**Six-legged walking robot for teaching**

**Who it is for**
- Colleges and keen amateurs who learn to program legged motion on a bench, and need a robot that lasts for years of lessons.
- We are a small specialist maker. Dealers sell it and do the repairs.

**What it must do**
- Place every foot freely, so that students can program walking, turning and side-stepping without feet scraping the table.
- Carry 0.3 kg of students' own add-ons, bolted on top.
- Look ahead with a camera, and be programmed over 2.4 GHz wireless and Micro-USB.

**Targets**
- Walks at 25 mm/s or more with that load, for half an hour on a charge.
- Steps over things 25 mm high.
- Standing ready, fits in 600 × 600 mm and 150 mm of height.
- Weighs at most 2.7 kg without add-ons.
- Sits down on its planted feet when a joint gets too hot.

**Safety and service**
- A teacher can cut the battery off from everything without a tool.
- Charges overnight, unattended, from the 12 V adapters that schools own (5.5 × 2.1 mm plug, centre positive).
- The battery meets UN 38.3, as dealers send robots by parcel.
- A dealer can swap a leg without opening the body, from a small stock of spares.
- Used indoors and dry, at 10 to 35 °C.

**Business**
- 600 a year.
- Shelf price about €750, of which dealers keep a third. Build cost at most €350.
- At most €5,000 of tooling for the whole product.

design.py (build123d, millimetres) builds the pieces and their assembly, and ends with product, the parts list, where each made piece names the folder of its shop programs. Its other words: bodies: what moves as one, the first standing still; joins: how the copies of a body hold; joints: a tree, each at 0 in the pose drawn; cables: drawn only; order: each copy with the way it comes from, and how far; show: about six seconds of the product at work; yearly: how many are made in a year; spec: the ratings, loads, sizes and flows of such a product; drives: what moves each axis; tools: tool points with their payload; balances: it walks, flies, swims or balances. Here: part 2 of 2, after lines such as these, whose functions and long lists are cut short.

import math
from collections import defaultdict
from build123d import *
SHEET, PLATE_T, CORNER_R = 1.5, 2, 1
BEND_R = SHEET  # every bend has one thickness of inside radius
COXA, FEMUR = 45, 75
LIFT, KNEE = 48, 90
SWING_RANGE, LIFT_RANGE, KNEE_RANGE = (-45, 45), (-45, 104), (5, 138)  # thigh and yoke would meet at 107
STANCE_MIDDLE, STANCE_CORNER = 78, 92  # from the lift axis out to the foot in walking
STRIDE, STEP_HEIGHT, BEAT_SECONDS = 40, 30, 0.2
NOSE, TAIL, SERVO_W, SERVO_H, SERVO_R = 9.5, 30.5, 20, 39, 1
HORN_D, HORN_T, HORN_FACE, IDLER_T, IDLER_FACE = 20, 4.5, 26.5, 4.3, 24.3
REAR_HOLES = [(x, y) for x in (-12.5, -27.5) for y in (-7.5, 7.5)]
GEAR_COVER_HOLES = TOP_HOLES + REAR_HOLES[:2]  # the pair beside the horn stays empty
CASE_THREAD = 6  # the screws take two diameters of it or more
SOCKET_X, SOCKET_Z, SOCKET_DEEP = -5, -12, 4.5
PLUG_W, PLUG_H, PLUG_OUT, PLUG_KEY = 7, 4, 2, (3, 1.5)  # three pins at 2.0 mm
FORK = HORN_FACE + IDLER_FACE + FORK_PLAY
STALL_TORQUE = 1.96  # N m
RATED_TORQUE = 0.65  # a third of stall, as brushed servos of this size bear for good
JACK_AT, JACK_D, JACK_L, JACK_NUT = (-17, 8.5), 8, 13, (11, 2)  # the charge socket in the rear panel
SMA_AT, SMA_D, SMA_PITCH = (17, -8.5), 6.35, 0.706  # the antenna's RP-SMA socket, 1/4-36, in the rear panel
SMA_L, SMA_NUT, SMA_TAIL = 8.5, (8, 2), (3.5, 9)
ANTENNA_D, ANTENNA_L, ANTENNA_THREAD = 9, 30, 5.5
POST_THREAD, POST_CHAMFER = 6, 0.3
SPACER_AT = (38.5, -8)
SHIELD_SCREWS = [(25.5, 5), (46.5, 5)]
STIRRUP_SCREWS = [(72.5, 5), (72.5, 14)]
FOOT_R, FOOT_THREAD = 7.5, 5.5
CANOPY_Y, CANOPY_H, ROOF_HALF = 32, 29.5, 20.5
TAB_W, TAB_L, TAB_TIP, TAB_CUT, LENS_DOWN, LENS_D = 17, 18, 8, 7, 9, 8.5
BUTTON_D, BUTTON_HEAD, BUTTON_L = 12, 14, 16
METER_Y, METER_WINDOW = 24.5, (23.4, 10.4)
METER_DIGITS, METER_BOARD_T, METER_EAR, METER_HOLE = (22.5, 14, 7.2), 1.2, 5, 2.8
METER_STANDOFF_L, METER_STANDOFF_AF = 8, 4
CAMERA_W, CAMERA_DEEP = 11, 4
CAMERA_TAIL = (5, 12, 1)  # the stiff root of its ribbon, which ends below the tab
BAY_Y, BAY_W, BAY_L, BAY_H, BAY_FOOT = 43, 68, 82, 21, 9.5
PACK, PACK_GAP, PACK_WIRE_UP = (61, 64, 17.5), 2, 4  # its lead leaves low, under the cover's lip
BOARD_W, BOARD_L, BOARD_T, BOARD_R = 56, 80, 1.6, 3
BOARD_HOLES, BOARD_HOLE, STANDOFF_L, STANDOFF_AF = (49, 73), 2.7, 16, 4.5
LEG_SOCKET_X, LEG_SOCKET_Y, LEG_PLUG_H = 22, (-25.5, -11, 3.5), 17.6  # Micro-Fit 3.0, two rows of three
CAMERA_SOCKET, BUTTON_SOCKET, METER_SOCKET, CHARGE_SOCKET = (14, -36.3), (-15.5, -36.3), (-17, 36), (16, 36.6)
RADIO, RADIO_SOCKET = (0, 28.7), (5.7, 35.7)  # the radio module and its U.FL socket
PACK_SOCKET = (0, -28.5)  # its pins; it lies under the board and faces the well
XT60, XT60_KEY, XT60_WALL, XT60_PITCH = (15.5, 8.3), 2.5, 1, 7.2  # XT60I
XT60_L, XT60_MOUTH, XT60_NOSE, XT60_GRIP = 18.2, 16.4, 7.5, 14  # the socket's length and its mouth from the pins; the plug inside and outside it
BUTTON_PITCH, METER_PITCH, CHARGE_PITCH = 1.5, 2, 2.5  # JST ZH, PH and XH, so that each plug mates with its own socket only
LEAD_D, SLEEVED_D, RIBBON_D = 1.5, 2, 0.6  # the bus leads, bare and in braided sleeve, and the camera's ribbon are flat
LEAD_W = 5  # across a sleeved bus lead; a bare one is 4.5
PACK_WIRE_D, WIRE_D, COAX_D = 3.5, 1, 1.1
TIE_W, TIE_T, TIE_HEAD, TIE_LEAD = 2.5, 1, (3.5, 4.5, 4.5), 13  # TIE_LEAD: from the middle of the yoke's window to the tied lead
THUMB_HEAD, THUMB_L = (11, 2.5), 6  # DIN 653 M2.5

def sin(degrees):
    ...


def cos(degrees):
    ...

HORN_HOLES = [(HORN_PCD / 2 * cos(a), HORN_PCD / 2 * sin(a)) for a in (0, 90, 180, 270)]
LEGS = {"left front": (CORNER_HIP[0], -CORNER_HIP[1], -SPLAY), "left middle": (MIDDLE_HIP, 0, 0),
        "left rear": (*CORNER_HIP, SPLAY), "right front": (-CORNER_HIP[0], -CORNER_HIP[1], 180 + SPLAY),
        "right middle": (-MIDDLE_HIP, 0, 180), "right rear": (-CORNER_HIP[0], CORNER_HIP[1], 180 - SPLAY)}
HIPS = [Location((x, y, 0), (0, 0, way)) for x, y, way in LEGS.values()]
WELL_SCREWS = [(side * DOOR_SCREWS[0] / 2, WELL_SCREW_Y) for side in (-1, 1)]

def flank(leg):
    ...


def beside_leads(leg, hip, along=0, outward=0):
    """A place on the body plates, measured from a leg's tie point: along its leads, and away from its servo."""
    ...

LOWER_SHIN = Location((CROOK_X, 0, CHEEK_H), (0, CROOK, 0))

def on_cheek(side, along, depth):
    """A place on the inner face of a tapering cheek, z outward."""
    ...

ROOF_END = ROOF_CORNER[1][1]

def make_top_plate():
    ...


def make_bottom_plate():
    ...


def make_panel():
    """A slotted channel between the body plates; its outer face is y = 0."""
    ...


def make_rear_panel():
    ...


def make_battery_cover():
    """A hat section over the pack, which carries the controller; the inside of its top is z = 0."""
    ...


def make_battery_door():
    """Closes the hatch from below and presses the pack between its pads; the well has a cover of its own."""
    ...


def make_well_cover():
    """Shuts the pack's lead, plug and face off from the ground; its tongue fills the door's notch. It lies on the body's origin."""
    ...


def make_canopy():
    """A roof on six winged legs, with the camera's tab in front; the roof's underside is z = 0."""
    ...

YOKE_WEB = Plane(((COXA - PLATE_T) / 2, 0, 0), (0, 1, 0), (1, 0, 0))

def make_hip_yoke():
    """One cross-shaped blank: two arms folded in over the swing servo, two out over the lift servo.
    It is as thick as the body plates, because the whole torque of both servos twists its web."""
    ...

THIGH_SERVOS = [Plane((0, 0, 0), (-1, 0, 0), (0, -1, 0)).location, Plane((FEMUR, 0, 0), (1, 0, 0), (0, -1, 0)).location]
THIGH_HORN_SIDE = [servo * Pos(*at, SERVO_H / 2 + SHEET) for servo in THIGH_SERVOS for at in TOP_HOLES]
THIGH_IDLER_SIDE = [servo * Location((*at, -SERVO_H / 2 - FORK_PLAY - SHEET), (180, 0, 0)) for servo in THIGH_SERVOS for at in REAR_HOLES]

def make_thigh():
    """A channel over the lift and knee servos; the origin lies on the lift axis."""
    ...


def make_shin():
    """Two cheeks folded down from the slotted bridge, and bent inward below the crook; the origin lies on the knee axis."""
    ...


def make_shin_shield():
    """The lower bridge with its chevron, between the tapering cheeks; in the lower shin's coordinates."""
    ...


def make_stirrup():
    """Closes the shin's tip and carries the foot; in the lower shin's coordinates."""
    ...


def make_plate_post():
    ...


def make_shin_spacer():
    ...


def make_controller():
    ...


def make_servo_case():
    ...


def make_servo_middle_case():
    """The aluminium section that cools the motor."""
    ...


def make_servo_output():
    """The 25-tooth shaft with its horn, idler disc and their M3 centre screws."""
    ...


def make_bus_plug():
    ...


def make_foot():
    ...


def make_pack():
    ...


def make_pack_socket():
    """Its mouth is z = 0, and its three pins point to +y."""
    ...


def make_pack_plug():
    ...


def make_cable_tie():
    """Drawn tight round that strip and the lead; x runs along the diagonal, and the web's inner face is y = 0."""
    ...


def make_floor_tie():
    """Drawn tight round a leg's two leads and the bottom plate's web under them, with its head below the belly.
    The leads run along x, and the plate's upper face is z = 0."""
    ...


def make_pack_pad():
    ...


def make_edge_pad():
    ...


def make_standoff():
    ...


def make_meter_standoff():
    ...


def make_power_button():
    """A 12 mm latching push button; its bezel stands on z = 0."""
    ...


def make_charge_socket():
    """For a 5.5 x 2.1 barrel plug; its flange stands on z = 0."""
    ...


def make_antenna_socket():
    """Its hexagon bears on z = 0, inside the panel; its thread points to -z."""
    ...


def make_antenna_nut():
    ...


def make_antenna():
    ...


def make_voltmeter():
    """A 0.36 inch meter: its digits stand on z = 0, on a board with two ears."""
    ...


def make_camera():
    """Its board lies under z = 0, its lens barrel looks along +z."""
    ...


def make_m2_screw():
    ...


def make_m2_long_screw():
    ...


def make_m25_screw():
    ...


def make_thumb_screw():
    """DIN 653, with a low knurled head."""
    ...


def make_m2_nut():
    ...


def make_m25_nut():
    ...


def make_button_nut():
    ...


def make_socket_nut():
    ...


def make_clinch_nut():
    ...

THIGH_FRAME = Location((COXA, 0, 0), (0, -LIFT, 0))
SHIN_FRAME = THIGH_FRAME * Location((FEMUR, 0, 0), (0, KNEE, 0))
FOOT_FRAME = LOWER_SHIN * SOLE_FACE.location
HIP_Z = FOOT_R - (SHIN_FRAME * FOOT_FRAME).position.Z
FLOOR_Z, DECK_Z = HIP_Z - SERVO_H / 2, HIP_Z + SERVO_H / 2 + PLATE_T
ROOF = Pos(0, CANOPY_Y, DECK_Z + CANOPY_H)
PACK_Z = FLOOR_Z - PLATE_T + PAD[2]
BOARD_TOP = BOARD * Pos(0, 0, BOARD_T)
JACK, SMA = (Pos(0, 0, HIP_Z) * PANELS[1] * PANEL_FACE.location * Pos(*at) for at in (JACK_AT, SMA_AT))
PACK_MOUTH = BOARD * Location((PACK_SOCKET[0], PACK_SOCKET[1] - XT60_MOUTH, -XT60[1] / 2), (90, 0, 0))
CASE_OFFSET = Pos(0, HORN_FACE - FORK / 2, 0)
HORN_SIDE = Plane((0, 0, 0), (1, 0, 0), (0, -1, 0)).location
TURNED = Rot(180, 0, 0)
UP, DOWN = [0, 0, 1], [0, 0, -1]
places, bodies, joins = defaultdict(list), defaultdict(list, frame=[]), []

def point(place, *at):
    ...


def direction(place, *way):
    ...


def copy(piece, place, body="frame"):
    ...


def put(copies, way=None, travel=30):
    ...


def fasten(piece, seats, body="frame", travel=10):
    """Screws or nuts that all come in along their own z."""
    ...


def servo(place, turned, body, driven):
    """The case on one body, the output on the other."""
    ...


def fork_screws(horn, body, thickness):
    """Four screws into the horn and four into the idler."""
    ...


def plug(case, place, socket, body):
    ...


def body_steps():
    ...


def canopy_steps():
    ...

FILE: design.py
def leg_steps(number, leg, hip):
    """All six legs are alike."""
    hip_body, thigh_body, shin_body = f"{leg} hip", f"{leg} thigh", f"{leg} shin"
    thigh, shin = hip * THIGH_FRAME * CASE_OFFSET, hip * SHIN_FRAME
    lower, foot = shin * LOWER_SHIN, shin * FOOT_FRAME
    lift_horn, knee_horn = hip * Pos(COXA, 0, 0) * CASE_OFFSET * HORN_SIDE, shin * CASE_OFFSET * HORN_SIDE
    lift_servo = servo(thigh * THIGH_SERVOS[0], lift_horn, thigh_body, hip_body)
    knee_servo = servo(thigh * THIGH_SERVOS[1], knee_horn, thigh_body, shin_body)
    spacer = shin * Pos(SPACER_AT[0], FORK / 2, SPACER_AT[1]) * HORN_SIDE
    outward = direction(lower, 0, 0, 1)
    diagonal = Vector(0, flank(leg), -1).normalized()
    tie = copy("Cable tie", hip * Plane(YOKE_WEB.origin, diagonal, diagonal.cross(YOKE_WEB.z_dir)).location, hip_body)
    joins.append([tie, f"Hip yoke-{number}", "tie"])

    def bolts(holes):
        return [step for side in (-1, 1) for step in (
            fasten("Screw M2x5", [lower * on_cheek(side, *at) * Pos(0, 0, SHEET) for at in holes], shin_body),
            fasten("Nut M2", [lower * on_cheek(side, *at) * Pos(0, 0, -SHEET) * TURNED for at in holes], shin_body, 5))]

    drives.extend([(f"{leg} swing", f"Servo case-{number}", f"Servo output-{number}"),
                   (f"{leg} lift", lift_servo[0], lift_servo[2]), (f"{leg} knee", knee_servo[0], knee_servo[2])])
    across = direction(hip, 0, -1, 0)
    joints.extend([
        {"name": f"{leg} swing", "type": "hinge", "on": "frame", "moves": hip_body, "at": point(hip, 0, 0, 0), "axis": UP, "range": list(SWING_RANGE)},
        {"name": f"{leg} lift", "type": "hinge", "on": hip_body, "moves": thigh_body, "at": point(hip, COXA, 0, 0), "axis": across, "range": [a - LIFT for a in LIFT_RANGE]},
        {"name": f"{leg} knee", "type": "hinge", "on": thigh_body, "moves": shin_body, "at": point(shin, 0, 0, 0), "axis": across, "range": [KNEE - a for a in KNEE_RANGE[::-1]]}])
    return [
        put([copy("Hip yoke", hip, hip_body)], direction(hip, 1, 0, 0)), *fork_screws(hip, hip_body, PLATE_T),
        {"group": thigh_body, "steps": [
            put([copy("Thigh", thigh, thigh_body)]),
            put(lift_servo, direction(thigh, -1, 0, 0)), put(knee_servo, direction(thigh, 1, 0, 0)),
            fasten("Screw M2x6", [thigh * at for at in THIGH_HORN_SIDE], thigh_body),
            fasten("Screw M2x6", [thigh * at for at in THIGH_IDLER_SIDE], thigh_body),
            plug(lift_servo[0], thigh * THIGH_SERVOS[0], "left", thigh_body),
            plug(knee_servo[0], thigh * THIGH_SERVOS[1], "right", thigh_body)]},
        put([f"@{thigh_body}"], direction(thigh, 1, 0, 0), 40), *fork_screws(lift_horn, hip_body, PLATE_T),
        {"group": f"{leg} foot", "steps": [
            put([copy("Stirrup", lower, shin_body)]),
            put([copy("Foot", foot, shin_body)], direction(foot, 0, 0, -1), 10),
            fasten("Screw M2.5x6", [foot * Pos(0, 0, SHEET)], shin_body, 25)]},
        {"group": shin_body, "steps": [
            put([copy("Shin", shin, shin_body)]),
            put([copy("Shin spacer", spacer, shin_body)], direction(shin, 0, 0, -1), 15),
            fasten("Screw M2.5x6", [spacer * Pos(0, 0, FORK + SHEET)], shin_body),
            fasten("Screw M2.5x6", [spacer * Pos(0, 0, -SHEET) * TURNED], shin_body),
            put([copy("Shin shield", lower, shin_body)], outward, 15), *bolts(SHIELD_SCREWS),
            put([f"@{leg} foot"], outward, 25), *bolts(STIRRUP_SCREWS)]},
        put([f"@{shin_body}"], direction(shin, 0, 0, 1), 40), *fork_screws(knee_horn, shin_body, SHEET),
        plug(lift_servo[0], thigh * THIGH_SERVOS[0], "nose", thigh_body),  # on the lift lead, led through the yoke's window
        {"put": [tie], "in_place": "tied"}]


def well_steps():
    """The pack is plugged in last, and the well is shut over its lead."""
    cover = Pos(0, 0, FLOOR_Z - PLATE_T - SHEET)
    return [{"put": [copy("Pack plug", PACK_MOUTH)], "path": [[0, -XT60_NOSE - 1, 0], [0, 0, -SERVO_H - XT60[1]]]},
            put([copy("Well cover", cover)], DOWN, 10),
            fasten("Thumb screw", [cover * Pos(*at) * TURNED for at in WELL_SCREWS])]


joints, drives = [], []
order = body_steps() + canopy_steps()
for number, (leg, hip) in enumerate(zip(LEGS, HIPS), 1):
    order += leg_steps(number, leg, Pos(0, 0, HIP_Z) * hip)
order += well_steps()


def via(body, place, *points):
    """Points of a cable, each with its heading, given in the coordinates of place."""
    return [[body, point(place, *at), direction(place, *Vector(way).normalized())] for at, way in points]


def cable(d, through, finish="black rubber"):
    return {"d": d, "finish": finish, "through": through}


def leg_leads(number, leg, hip):
    """Controller to swing servo; controller to lift servo, in a braided sleeve; lift servo to knee servo.
    The first two leave their plug side by side, lie loose in the body, and are tied one on the other at its edge.
    The second is tied to the yoke as well, clear of the window's edge, and has a bight of its own for the swing and for the lift."""
    side, row, f = 1 if "left" in leg else -1, number % 3, flank(leg)
    thigh, y = hip * THIGH_FRAME * CASE_OFFSET, BAY_Y + LEG_SOCKET_Y[row]
    nose, wide, level = NOSE + PLUG_OUT, SERVO_W / 2 + PLUG_OUT, BOARD_TOP.position.Z - HIP_Z
    ahead, front, rear, top = (1, 0, 0), (0, -1, 0), (0, 1, 0), level + LEG_PLUG_H

    def from_board(k, over_floor):
        """Lead k: -1 for the swing servo, 1 for the lift servo."""
        apart = k * LEAD_W / 2
        at_y, z = y + side * apart, over_floor - SERVO_H / 2
        over_edge = [((LEG_SOCKET_X, at_y, level), UP), ((LEG_SOCKET_X, at_y, top), UP), ((LEG_SOCKET_X + 6.5, at_y, top + 6.5), ahead),
                     ((LEG_SOCKET_X + 13, at_y, top), DOWN), ((LEG_SOCKET_X + 13, at_y, level), DOWN)]
        inside = [[((40 + apart, -2, apart), (0, -1, -0.5)), ((38, -72, z + 3), front)],
                  [((44 + apart, 25 + side * apart, apart - 2), (0.5, -0.5, -1))],
                  [((43 + apart, 58, apart), (0.1, 1, -0.8)), ((42.5, 78, z + 7 + apart / 3), (0, 1, -0.4))]][row]
        return (via("frame", Pos(0, 0, HIP_Z), *[((side * at[0], *at[1:]), (side * way[0], *way[1:])) for at, way in over_edge + inside])
                + via("frame", beside_leads(leg, hip), ((-TIE_W, 0, z), ahead), ((TIE_W, 0, z), ahead)))

    swing = from_board(-1, LEAD_D / 2) + via("frame", hip, ((SOCKET_X - 6, f * (wide + 6), SOCKET_Z - 3), (1, 0, 0.4)), ((SOCKET_X, f * wide, SOCKET_Z), (0, -f, 0)))
    web, tied = YOKE_WEB.origin.X - SLEEVED_D / 2, TIE_LEAD * cos(45)  # the lead lies on the web's inner face, under its tie
    bight = [((web + 13, -4.5, -11), DOWN)] if f > 0 else [((web + 13, 0, -9), (0, -1, -1)), ((web + 13, -2.5, -14.5), DOWN)]
    lift = from_board(1, LEAD_D + SLEEVED_D / 2) + via("frame", hip, ((-16.5, f * 16, -10), UP), ((-16, f * 18, 3), UP), ((-8, f * 19, 11), ahead))
    lift += via(f"{leg} hip", hip, ((web - 7, f * (tied + 5), 5 - tied), ahead), ((web, f * tied, -tied), (0, -f, -1)), ((web, 0, -tied), (0, -f, 1)),
                ((web + 6.5, -f * 4.5, -4.5), ahead), *bight, ((web + 11, 4.5, -23), rear))
    lift += via(f"{leg} thigh", thigh, ((-nose, -SOCKET_Z, 0), ahead))
    knee = via(f"{leg} thigh", thigh, ((-SOCKET_X, -SOCKET_Z, -wide), DOWN), ((-SOCKET_X + 5.5, -SOCKET_Z, -wide - 5.5), ahead),
               ((FEMUR / 2, -SOCKET_Z, -wide), ahead), ((FEMUR + SOCKET_X - 5.5, -SOCKET_Z, -wide - 5.5), ahead), ((FEMUR + SOCKET_X, -SOCKET_Z, -wide), UP))
    return [cable(LEAD_D, swing), cable(SLEEVED_D, lift), cable(LEAD_D, knee)]


def body_leads():
    """The pack has two wires and one from its thermistor; button, meter and charge socket have two each;
    the camera has a four-core ribbon, and the antenna a coaxial lead. The pack's lead turns back in the well, above its cover.
    The canopy's three leads lie in loops, so that it lifts 50 mm for their plugs to be reached."""
    roof, pack_z = (ROOF.position - BOARD_TOP.position).Z, PACK_Z + PACK_WIRE_UP - BOARD_TOP.position.Z
    button_y, rear, front, left, right = CANOPY_Y - BAY_Y, (0, 1, 0), (0, -1, 0), (1, 0, 0), (-1, 0, 0)
    plug_y, plug_z = PACK_SOCKET[1] - XT60_MOUTH - XT60_GRIP, -BOARD_T - XT60[1] / 2
    turn = (plug_z - pack_z) / 2

    def from_pack(x):
        return via("frame", BOARD_TOP, ((x, -PACK[1] / 2, pack_z), front), ((x, plug_y, pack_z), front),
                   ((x, plug_y - turn, pack_z + turn), UP), ((x, plug_y, plug_z), rear))

    leads = [cable(WIRE_D, from_pack(PACK_SOCKET[0]))]
    for pole, finish in ((-1, "red rubber"), (1, "black rubber")):
        leads.append(cable(PACK_WIRE_D, from_pack(PACK_SOCKET[0] - pole * XT60_PITCH / 2), finish))
        x, y = BUTTON_SOCKET[0] + pole * BUTTON_PITCH / 2, BUTTON_SOCKET[1]
        leads.append(cable(WIRE_D, via("frame", BOARD_TOP, ((-pole, button_y, roof + SHEET - BUTTON_L), DOWN), ((-pole, button_y + 5, 12.5), rear), ((-pole, 5, 12.5), rear),
                                       ((BUTTON_SOCKET[0] / 2, 13 - pole, 12.5), right), ((x, 5, 12.5), front), ((x, y + 5, 12.5), front),
                                       ((x, y, 7.5), DOWN), ((x, y, 0), DOWN)), finish))
        x, y = METER_SOCKET[0] + pole * METER_PITCH / 2, METER_SOCKET[1]
        leads.append(cable(WIRE_D, via("frame", BOARD_TOP, ((4 - pole, button_y + METER_Y, roof - METER_STANDOFF_L - METER_BOARD_T), DOWN),
                                       ((4 - pole, 7, 16), front), ((9, 2 - pole, 16), left), ((14 + pole, 7, 16), rear), ((14 + pole, 18, 16), rear),
                                       ((6, 26 + pole, 16), right), ((x + 2, y - 4, 13), (-0.5, 1, -0.5)), ((x, y, 7), DOWN), ((x, y, 0), DOWN)), finish))
        x, y = CHARGE_SOCKET[0] + pole * CHARGE_PITCH / 2, CHARGE_SOCKET[1]
        leads.append(cable(WIRE_D, via("frame", JACK, ((pole * 1.5, 0, JACK_L), UP))
                           + via("frame", BOARD_TOP, ((-7, 48, -10 + pole), left), ((24, 48, -10 + pole), left), ((34 - pole, y, 0), UP),
                                 ((34 - pole, y, 7), UP), ((25, y, 15 - pole), right), ((x, y, 7), DOWN), ((x, y, 0), DOWN)), finish))
    leads.append(cable(COAX_D, via("frame", BOARD_TOP, ((*RADIO_SOCKET, 4), (1, -1, 0)), ((18, 27, 7), left), ((26, 27, 7), left),
                                   ((33, 27, 0), DOWN), ((28, 44, -14), (-0.6, 1, -0.5)))
                       + via("frame", SMA, ((0, 0, SHEET + SMA_TAIL[1]), DOWN))))
    tab_y, camera_z = button_y - ROOF_END - BEND_R + CAMERA_DEEP / 2, roof - BEND_R - LENS_DOWN - CAMERA_TAIL[1]
    x, y = CAMERA_SOCKET
    return leads + [cable(RIBBON_D, via("frame", BOARD_TOP, ((0, tab_y, camera_z), DOWN), ((1, tab_y + 6, 3), rear), ((3, tab_y + 13, 12), UP),
                                        ((x / 2, y - 8, 26), rear), ((x, y, 14), DOWN), ((x, y, 0), DOWN)))]


if __name__ == "__main__":
    bottom_plate = make_bottom_plate()
    top_plate = make_top_plate()
    panel = make_panel()
    rear_panel = make_rear_panel()
    plate_post = make_plate_post()
    battery_cover = make_battery_cover()
    battery_door = make_battery_door()
    well_cover = make_well_cover()
    canopy = make_canopy()
    controller = make_controller()
    hip_yoke = make_hip_yoke()
    thigh = make_thigh()
    shin = make_shin()
    shin_shield = make_shin_shield()
    shin_spacer = make_shin_spacer()
    stirrup = make_stirrup()
    foot = make_foot()
    servo_case = make_servo_case()
    servo_middle_case = make_servo_middle_case()
    servo_output = make_servo_output()
    bus_plug = make_bus_plug()
    pack = make_pack()
    pack_socket = make_pack_socket()
    pack_plug = make_pack_plug()
    cable_tie = make_cable_tie()
    floor_tie = make_floor_tie()
    pack_pad = make_pack_pad()
    edge_pad = make_edge_pad()
    standoff = make_standoff()
    power_button = make_power_button()
    button_nut = make_button_nut()
    charge_socket = make_charge_socket()
    socket_nut = make_socket_nut()
    antenna_socket = make_antenna_socket()
    antenna_nut = make_antenna_nut()
    antenna = make_antenna()
    voltmeter = make_voltmeter()
    meter_standoff = make_meter_standoff()
    camera = make_camera()
    clinch_nut = make_clinch_nut()
    m2_screw = make_m2_screw()
    m2_long_screw = make_m2_long_screw()
    m25_screw = make_m25_screw()
    thumb_screw = make_thumb_screw()
    m2_nut = make_m2_nut()
    m25_nut = make_m25_nut()
    assembly = Compound(children=[
        *[place * bottom_plate for place in places["Bottom plate"]],  # Bottom plate
        *[place * top_plate for place in places["Top plate"]],  # Top plate
        *[place * panel for place in places["Panel"]],  # Panel
        *[place * rear_panel for place in places["Rear panel"]],  # Rear panel
        *[place * plate_post for place in places["Plate post"]],  # Plate post
        *[place * battery_cover for place in places["Battery cover"]],  # Battery cover
        *[place * battery_door for place in places["Battery door"]],  # Battery door
        *[place * well_cover for place in places["Well cover"]],  # Well cover
        *[place * canopy for place in places["Canopy"]],  # Canopy
        *[place * controller for place in places["Controller"]],  # Controller
        *[place * hip_yoke for place in places["Hip yoke"]],  # Hip yoke
        *[place * thigh for place in places["Thigh"]],  # Thigh
        *[place * shin for place in places["Shin"]],  # Shin
        *[place * shin_shield for place in places["Shin shield"]],  # Shin shield
        *[place * shin_spacer for place in places["Shin spacer"]],  # Shin spacer
        *[place * stirrup for place in places["Stirrup"]],  # Stirrup
        *[place * foot for place in places["Foot"]],  # Foot
        *[place * servo_case for place in places["Servo case"]],  # Servo case
        *[place * servo_middle_case for place in places["Servo middle case"]],  # Servo middle case
        *[place * servo_output for place in places["Servo output"]],  # Servo output
        *[place * bus_plug for place in places["Bus plug"]],  # Bus plug
        *[place * pack for place in places["Pack"]],  # Pack
        *[place * pack_socket for place in places["Pack socket"]],  # Pack socket
        *[place * pack_plug for place in places["Pack plug"]],  # Pack plug
        *[place * cable_tie for place in places["Cable tie"]],  # Cable tie
        *[place * floor_tie for place in places["Floor tie"]],  # Floor tie
        *[place * pack_pad for place in places["Pack pad"]],  # Pack pad
        *[place * edge_pad for place in places["Edge pad"]],  # Edge pad
        *[place * standoff for place in places["Standoff"]],  # Standoff
        *[place * power_button for place in places["Power button"]],  # Power button
        *[place * button_nut for place in places["Button nut"]],  # Button nut
        *[place * charge_socket for place in places["Charge socket"]],  # Charge socket
        *[place * socket_nut for place in places["Socket nut"]],  # Socket nut
        *[place * antenna_socket for place in places["Antenna socket"]],  # Antenna socket
        *[place * antenna_nut for place in places["Antenna nut"]],  # Antenna nut
        *[place * antenna for place in places["Antenna"]],  # Antenna
        *[place * voltmeter for place in places["Voltmeter"]],  # Voltmeter
        *[place * meter_standoff for place in places["Meter standoff"]],  # Meter standoff
        *[place * camera for place in places["Camera"]],  # Camera
        *[place * clinch_nut for place in places["Clinch nut"]],  # Clinch nut
        *[place * m2_screw for place in places["Screw M2x5"]],  # Screw M2x5
        *[place * m2_long_screw for place in places["Bright screw M2x6"]],  # Bright screw M2x6
        *[place * m2_long_screw for place in places["Screw M2x6"]],  # Screw M2x6
        *[place * m25_screw for place in places["Screw M2.5x6"]],  # Screw M2.5x6
        *[place * m25_screw for place in places["Bright screw M2.5x6"]],  # Bright screw M2.5x6
        *[place * thumb_screw for place in places["Thumb screw"]],  # Thumb screw
        *[place * m2_nut for place in places["Nut M2"]],  # Nut M2
        *[place * m25_nut for place in places["Nut M2.5"]],  # Nut M2.5
    ])


def sheet_piece(folder):
    return {"folder": folder, "material": "aluminium 5052-H32", "finish": "#58595b anodised aluminium"}


def tapped(d, pitch, at, start, end):
    return {"male": False, "d": d, "pitch": pitch, "from": [*at, start], "to": [*at, end]}


def brass_post(folder, length):
    return {"folder": folder, "material": "brass C360", "finish": "brass",
            "threads": [tapped(2.5, 0.45, (0, 0), 0, POST_THREAD), tapped(2.5, 0.45, (0, 0), length, length - POST_THREAD)]}


def foot_to(leg, out, ahead=0, up=0):
    """The leg's three angles that put its foot `out` from the lift axis, then `ahead` along the body and `up` from the floor."""
    way, toe = LEGS[leg][2], FOOT_FRAME.position
    x, y, z = COXA + out - ahead * sin(way), -ahead * cos(way), FOOT_R + up - HIP_Z
    x, swing = math.hypot(x, y) - COXA, math.atan2(y, x)
    fold = math.acos((x ** 2 + z ** 2 - FEMUR ** 2 - toe.length ** 2) / (2 * FEMUR * toe.length))
    lift = math.atan2(z, x) + math.atan2(toe.length * math.sin(fold), FEMUR + toe.length * math.cos(fold))
    angles = math.degrees(swing), math.degrees(lift) - LIFT, KNEE - math.degrees(fold + math.atan2(toe.Z, toe.X))
    return {f"{leg} {joint}": round(angle, 1) for joint, angle in zip(("swing", "lift", "knee"), angles)}


def stance(leg):
    return STANCE_MIDDLE if "middle" in leg else STANCE_CORNER


# Two opposite legs step at a time, so that four feet always carry. A step takes three beats: straight up, over, straight down
PAIRS = list(zip(list(LEGS)[:3], list(LEGS)[:2:-1]))
STEP_BEATS, SHOW_STEPS = 3, 5
BEATS = STEP_BEATS * len(PAIRS)
STANCE_WIDE = (SHIN_FRAME * FOOT_FRAME).position.X - COXA


def leg_at(leg, beat, up=0):
    """A leg in its own cycle: at beat 0 it stands behind, at 1 and 2 it is in the air, at 3 it lands ahead, and then it pushes back evenly.
    The foot keeps pace with the floor as it rises and lands, so it does not scrub."""
    landed = (beat - STEP_BEATS + 1) % BEATS - 1
    carrying = BEATS - STEP_BEATS
    return foot_to(leg, stance(leg), STRIDE * (0.5 - landed / carrying), up if 0 <= landed <= carrying else STEP_HEIGHT)


def one_beat(*legs):
    return {"move": {joint: angle for leg in legs for joint, angle in leg.items()}, "seconds": BEAT_SECONDS, "steady": True}


def gait(beat):
    return one_beat(*[leg_at(leg, beat - STEP_BEATS * number) for number, pair in enumerate(PAIRS) for leg in pair])


def draw_feet_in():
    """Each pair steps from the wide stance to where the gait starts."""
    moves = []
    for number, pair in enumerate(PAIRS):
        moves.append(one_beat(*[foot_to(leg, STANCE_WIDE, up=STEP_HEIGHT) for leg in pair]))
        moves += [one_beat(*[leg_at(leg, -STEP_BEATS * number, up) for leg in pair]) for up in (STEP_HEIGHT, 0)]
    return moves


def wave(leg, beat):
    raised = one_beat(leg_at(leg, beat, STEP_HEIGHT))
    return [raised, {"move": {f"{leg} lift": 30, f"{leg} knee": 50, f"{leg} swing": -30}, "seconds": 0.6},
            {"move": {f"{leg} knee": 20, f"{leg} swing": 25}, "seconds": 0.4},
            {"move": raised["move"], "seconds": 0.4}, one_beat(leg_at(leg, beat))]


SERVO = "dual-shaft serial bus servo 7.4 V (8.4 V max), 300 deg of travel, 20 kgf cm and 1.8 A stalled, 43 rpm free, metal gears, with horn and idler"
TIE = {"bought": "cable tie 2.5 x 100, cut short", "material": "PA6", "finish": "black plastic", "grams": 0.2, "flexible": True}

product = {
    "name": "Six-legged servo walker",
    "yearly": 600,
    "pieces": {
        "Bottom plate": sheet_piece("bottom_plate"),
        "Top plate": sheet_piece("top_plate"),
        "Panel": sheet_piece("panel"),
        "Rear panel": sheet_piece("rear_panel"),
        "Battery cover": sheet_piece("battery_cover"),
        "Battery door": sheet_piece("battery_door"),
        "Well cover": sheet_piece("well_cover"),
        "Canopy": sheet_piece("canopy"),
        "Hip yoke": sheet_piece("hip_yoke"),
        "Thigh": sheet_piece("thigh"),
        "Shin": sheet_piece("shin"),
        "Shin shield": sheet_piece("shin_shield"),
        "Stirrup": sheet_piece("stirrup"),
        "Plate post": brass_post("plate_post", SERVO_H),
        "Shin spacer": brass_post("shin_spacer", FORK),
        "Controller": {"folder": "controller", "material": "FR4", "finish": "#4b1f6f plastic"},
        "Servo case": {"bought": SERVO, "material": "PA6-GF30", "finish": "#262628 plastic", "grams": 46,
                       "threads": [tapped(2, 0.4, at, SERVO_H / 2, SERVO_H / 2 - CASE_THREAD) for at in GEAR_COVER_HOLES]
                       + [tapped(2, 0.4, at, -SERVO_H / 2, CASE_THREAD - SERVO_H / 2) for at in REAR_HOLES]},
        "Servo middle case": {"bought": SERVO, "material": "aluminium 6063-T6", "finish": "#3f7fdc anodised aluminium", "grams": 6},
        "Servo output": {"bought": SERVO, "material": "aluminium 6061-T6", "finish": "#1e1e20 anodised aluminium", "grams": 10,
                         "threads": [tapped(2, 0.4, at, HORN_FACE, HORN_FACE - HORN_T) for at in HORN_HOLES]
                         + [tapped(2, 0.4, at, -IDLER_FACE, IDLER_T - IDLER_FACE) for at in HORN_HOLES]},
        "Bus plug": {"bought": "keyed bus plug, 3 pins at 2.0 mm, 4 A, crimped on its lead", "material": "PA6", "finish": "black plastic", "grams": 0.3},
        "Foot": {"bought": "rubber dome foot 15 x 7.5, 60 Shore A, with M2.5 brass insert", "material": "rubber", "finish": "black rubber", "grams": 1.5,
                 "threads": [tapped(2.5, 0.45, (0, 0), 0, -FOOT_THREAD)]},
        "Pack": {"bought": "lithium polymer battery pack 2S 7.4 V 2600 mAh 20C, with 50 A balancing protection board, 10 k NTC thermistor and 14 AWG lead",
                 "finish": "#2d62b5 plastic", "grams": 130},
        "Pack socket": {"bought": "XT60IPW-M board socket, 60 A, with signal pin", "material": "PA6", "finish": "black plastic", "grams": 4},
        "Pack plug": {"bought": "XT60I-F plug with sheath, 60 A, with signal pin, on the pack's lead", "material": "PA6", "finish": "black plastic", "grams": 4},
        "Cable tie": TIE,
        "Floor tie": TIE,
        "Pack pad": {"bought": "self-adhesive foam pad 56 x 56 x 3", "material": "foam", "finish": "black foam", "grams": 0.5},
        "Edge pad": {"bought": "self-adhesive foam pad 24 x 8 x 1.5", "material": "foam", "finish": "black foam", "grams": 0.1},
        "Standoff": {"bought": "hexagon standoff M2.5 x 16, tapped through", "material": "brass C360", "finish": "nickel", "grams": 1.7,
                     "threads": [tapped(2.5, 0.45, (0, 0), 0, STANDOFF_L)]},
        "Power button": {"bought": "latching push button switch 12 mm, 36 V 2 A", "material": "stainless steel 304", "finish": "chrome", "grams": 7,
                         "threads": [{"male": True, "d": BUTTON_D, "pitch": 0.75, "from": [0, 0, 0], "to": [0, 0, -10]}]},
        "Button nut": {"bought": "panel nut M12 x 0.75", "material": "brass C360", "finish": "nickel", "grams": 1.2, "threads": [tapped(BUTTON_D, 0.75, (0, 0), 0, 2.5)]},
        "Charge socket": {"bought": "JACK 5.5x2.1"},
        "Socket nut": {"bought": "panel nut M8 x 1", "material": "brass C360", "finish": "nickel", "grams": 0.9, "threads": [tapped(JACK_D, 1, (0, 0), 0, JACK_NUT[1])]},
        "Antenna socket": {"bought": "RP-SMA bulkhead socket on a 1.13 mm U.FL lead", "material": "brass C360", "finish": "brass", "grams": 3,
                           "threads": [{"male": True, "d": SMA_D, "pitch": SMA_PITCH, "from": [0, 0, 0], "to": [0, 0, -SMA_L]}]},
        "Antenna nut": {"bought": "panel nut 1/4-36", "material": "brass C360", "finish": "brass", "grams": 0.4, "threads": [tapped(SMA_D, SMA_PITCH, (0, 0), 0, SMA_NUT[1])]},
        "Antenna": {"bought": "stub antenna 2.4 GHz, RP-SMA, 30 mm", "finish": "black plastic", "grams": 4, "threads": [tapped(SMA_D, SMA_PITCH, (0, 0), 0, ANTENNA_THREAD)]},
        "Voltmeter": {"bought": "0.36 inch two-wire voltmeter module 4.5 to 30 V, 15 mA", "finish": "#3a3a3c plastic", "grams": 4},
        "Meter standoff": {"bought": "hexagon standoff M2 x 8, tapped through", "material": "brass C360", "finish": "nickel", "grams": 0.7,
                           "threads": [tapped(2, 0.4, (0, 0), 0, METER_STANDOFF_L)]},
        "Camera": {"bought": "serial camera module 3.3 V 0.3 W, self-adhesive, with flat lead", "finish": "black plastic", "grams": 2},
        "Clinch nut": {"bought": "CLINCH M2.5"},
        "Screw M2x5": {"bought": "ISO7045 M2x5", "finish": "blackened steel"},
        "Bright screw M2x6": {"bought": "ISO7045 M2x6", "finish": "zinc steel"},
        "Screw M2x6": {"bought": "ISO7045 M2x6", "finish": "blackened steel"},
        "Screw M2.5x6": {"bought": "ISO7045 M2.5x6", "finish": "blackened steel"},
        "Bright screw M2.5x6": {"bought": "ISO7045 M2.5x6", "finish": "zinc steel"},
        "Thumb screw": {"bought": "knurled thumb screw DIN 653 M2.5x6", "material": "free-cutting steel 11SMnPb30", "finish": "blackened steel", "grams": 2,
                        "threads": [{"male": True, "d": 2.5, "pitch": 0.45, "from": [0, 0, 0], "to": [0, 0, -THUMB_L]}]},
        "Nut M2": {"bought": "ISO4032 M2", "finish": "blackened steel"},
        "Nut M2.5": {"bought": "ISO4032 M2.5", "finish": "blackened steel"},
    },
    "bodies": dict(bodies),
    # "press" is a clinch nut swaged into its sheet or a plug in its socket, and "glue" a part's own adhesive tape
    "joins": joins,
    "joints": joints,
    # Peak is the stall torque, and speed the free speed (170 at the rated torque). With the payload a lift servo gives 0.48 standing as drawn,
    # and 0.64 at most (0.47 rms) walking on four feet. The faster tripod gait asks 0.9 for half of each stride (0.61 rms), and is for short runs.
    # A straight step of 30 takes lift and knee to 101 and 135 at most, and sitting down on planted feet to 103.7 and 133.
    # The firmware draws the feet in before it walks (0.78 for that moment), keeps neighbouring legs apart, and sits down when a servo reports 60 C
    "drives": [{"joint": joint, "by": [case, output], "rated": RATED_TORQUE, "peak": STALL_TORQUE, "speed": 260, "brake": False} for joint, case, output in drives],
    "tools": [{"on": "Top plate-1", "at": [0, -78, round(DECK_Z, 1)], "payload_kg": 0.3}],
    "balances": True,

    # Rails:
    #   pack     7.4 V (8.4 full), 50 A: two 14 AWG wires to the XT60I socket J1 (60 A), then the 30 A blade fuse F1, the largest that its holder takes;
    #            it carries 33 A for good and a stall of all servos until their own cut-outs act, and opens by 41 A
    #   servo    7.4 V, 3 to 6 A walking: from F1 through the switch transistors Q1, Q2 and Q4. All 18 servos stalled ask 32.4 A,
    #            and less than 37 A of a full pack
    #   branches twelve, each from the servo rail through a 4 A fuse of its own (F4 to F15), on 22 AWG three-core leads (ground, supply,
    #            half-duplex bus) with 4 A plugs. Each of J2 to J7 feeds two: the leg's swing servo (1.8 A stalled), and its lift and
    #            knee servos in a chain (3.6 A stalled; 3.9 A of a full pack, with 0.1 ohm in pack, fuses and lead)
    #   charge   12 V, 1 A from a mains adapter (10 to 20 V will do): two wires from the rear panel's socket to J12. The diode D3 blocks a reversed plug
    #            and keeps the socket dead; the charger U7 gives 1 A up to 8.4 V, through the 2 A fuse F2, to the pack's side of the switch.
    #            The electrolytic C18 damps the adapter's cord, so that plugging in 20 V peaks at 21 V at most; U7 runs on up to 22.
    #            The pack's thermistor reaches U7 by the third pin of J1: it charges between 0 and 50 C only, and not at all without it.
    #            The red lamp D5, between the canopy's left wings, is lit while it charges, with the robot switched on or off;
    #            it is fed from the charger's output, because U7's status pin bears 8 V only
    #   logic    3.3 V, 2 A: from the servo rail through the step-down converter U2; radio module, bus buffers, inertial sensor, camera
    # Each servo holds its own motor driver, overload cut-out and potentiometer, and has no brake.
    # The power button (two wires to J8) drives the gates of the switch transistors, and so cuts all drives.
    # J8 is the only 1.5 mm socket, and too small for any other plug.
    # The pack's plug, behind the well's cover and its two thumb screws, is pulled without a tool and cuts everything.
    # The voltmeter reads the servo rail through the 0.1 A resettable fuse F3 (two wires to J9). The camera takes 3.3 V and a serial line from J10.
    # The data lines of the USB socket J11 pass the clamp U8, against static discharge, before they reach the bridge U6.
    # The radio module U1 reaches its antenna, outside the metal, by a coaxial lead from the U.FL socket on its top.
    "cables": body_leads() + [lead for number, (leg, hip) in enumerate(zip(LEGS, HIPS)) for lead in leg_leads(number, leg, Pos(0, 0, HIP_Z) * hip)],
    # The bus plugs come on their leads, and the leads on top of the controller are plugged in before the canopy is screwed down
    # A leg's leads are changed with the top plate on: the canopy comes off, and their two ties are cut and renewed from outside.
    "order": order,
    "show": [*draw_feet_in(), *[gait(beat + 1) for beat in range(SHOW_STEPS * STEP_BEATS)], *wave("left front", SHOW_STEPS * STEP_BEATS)],
    "spec": {"grams": 2300, "volts": 7.4, "run_hours": 0.5,
             "loads": [{"joint": f"left middle {joint}", "newton_metres": STALL_TORQUE} for joint in ("swing", "lift", "knee")]},
}
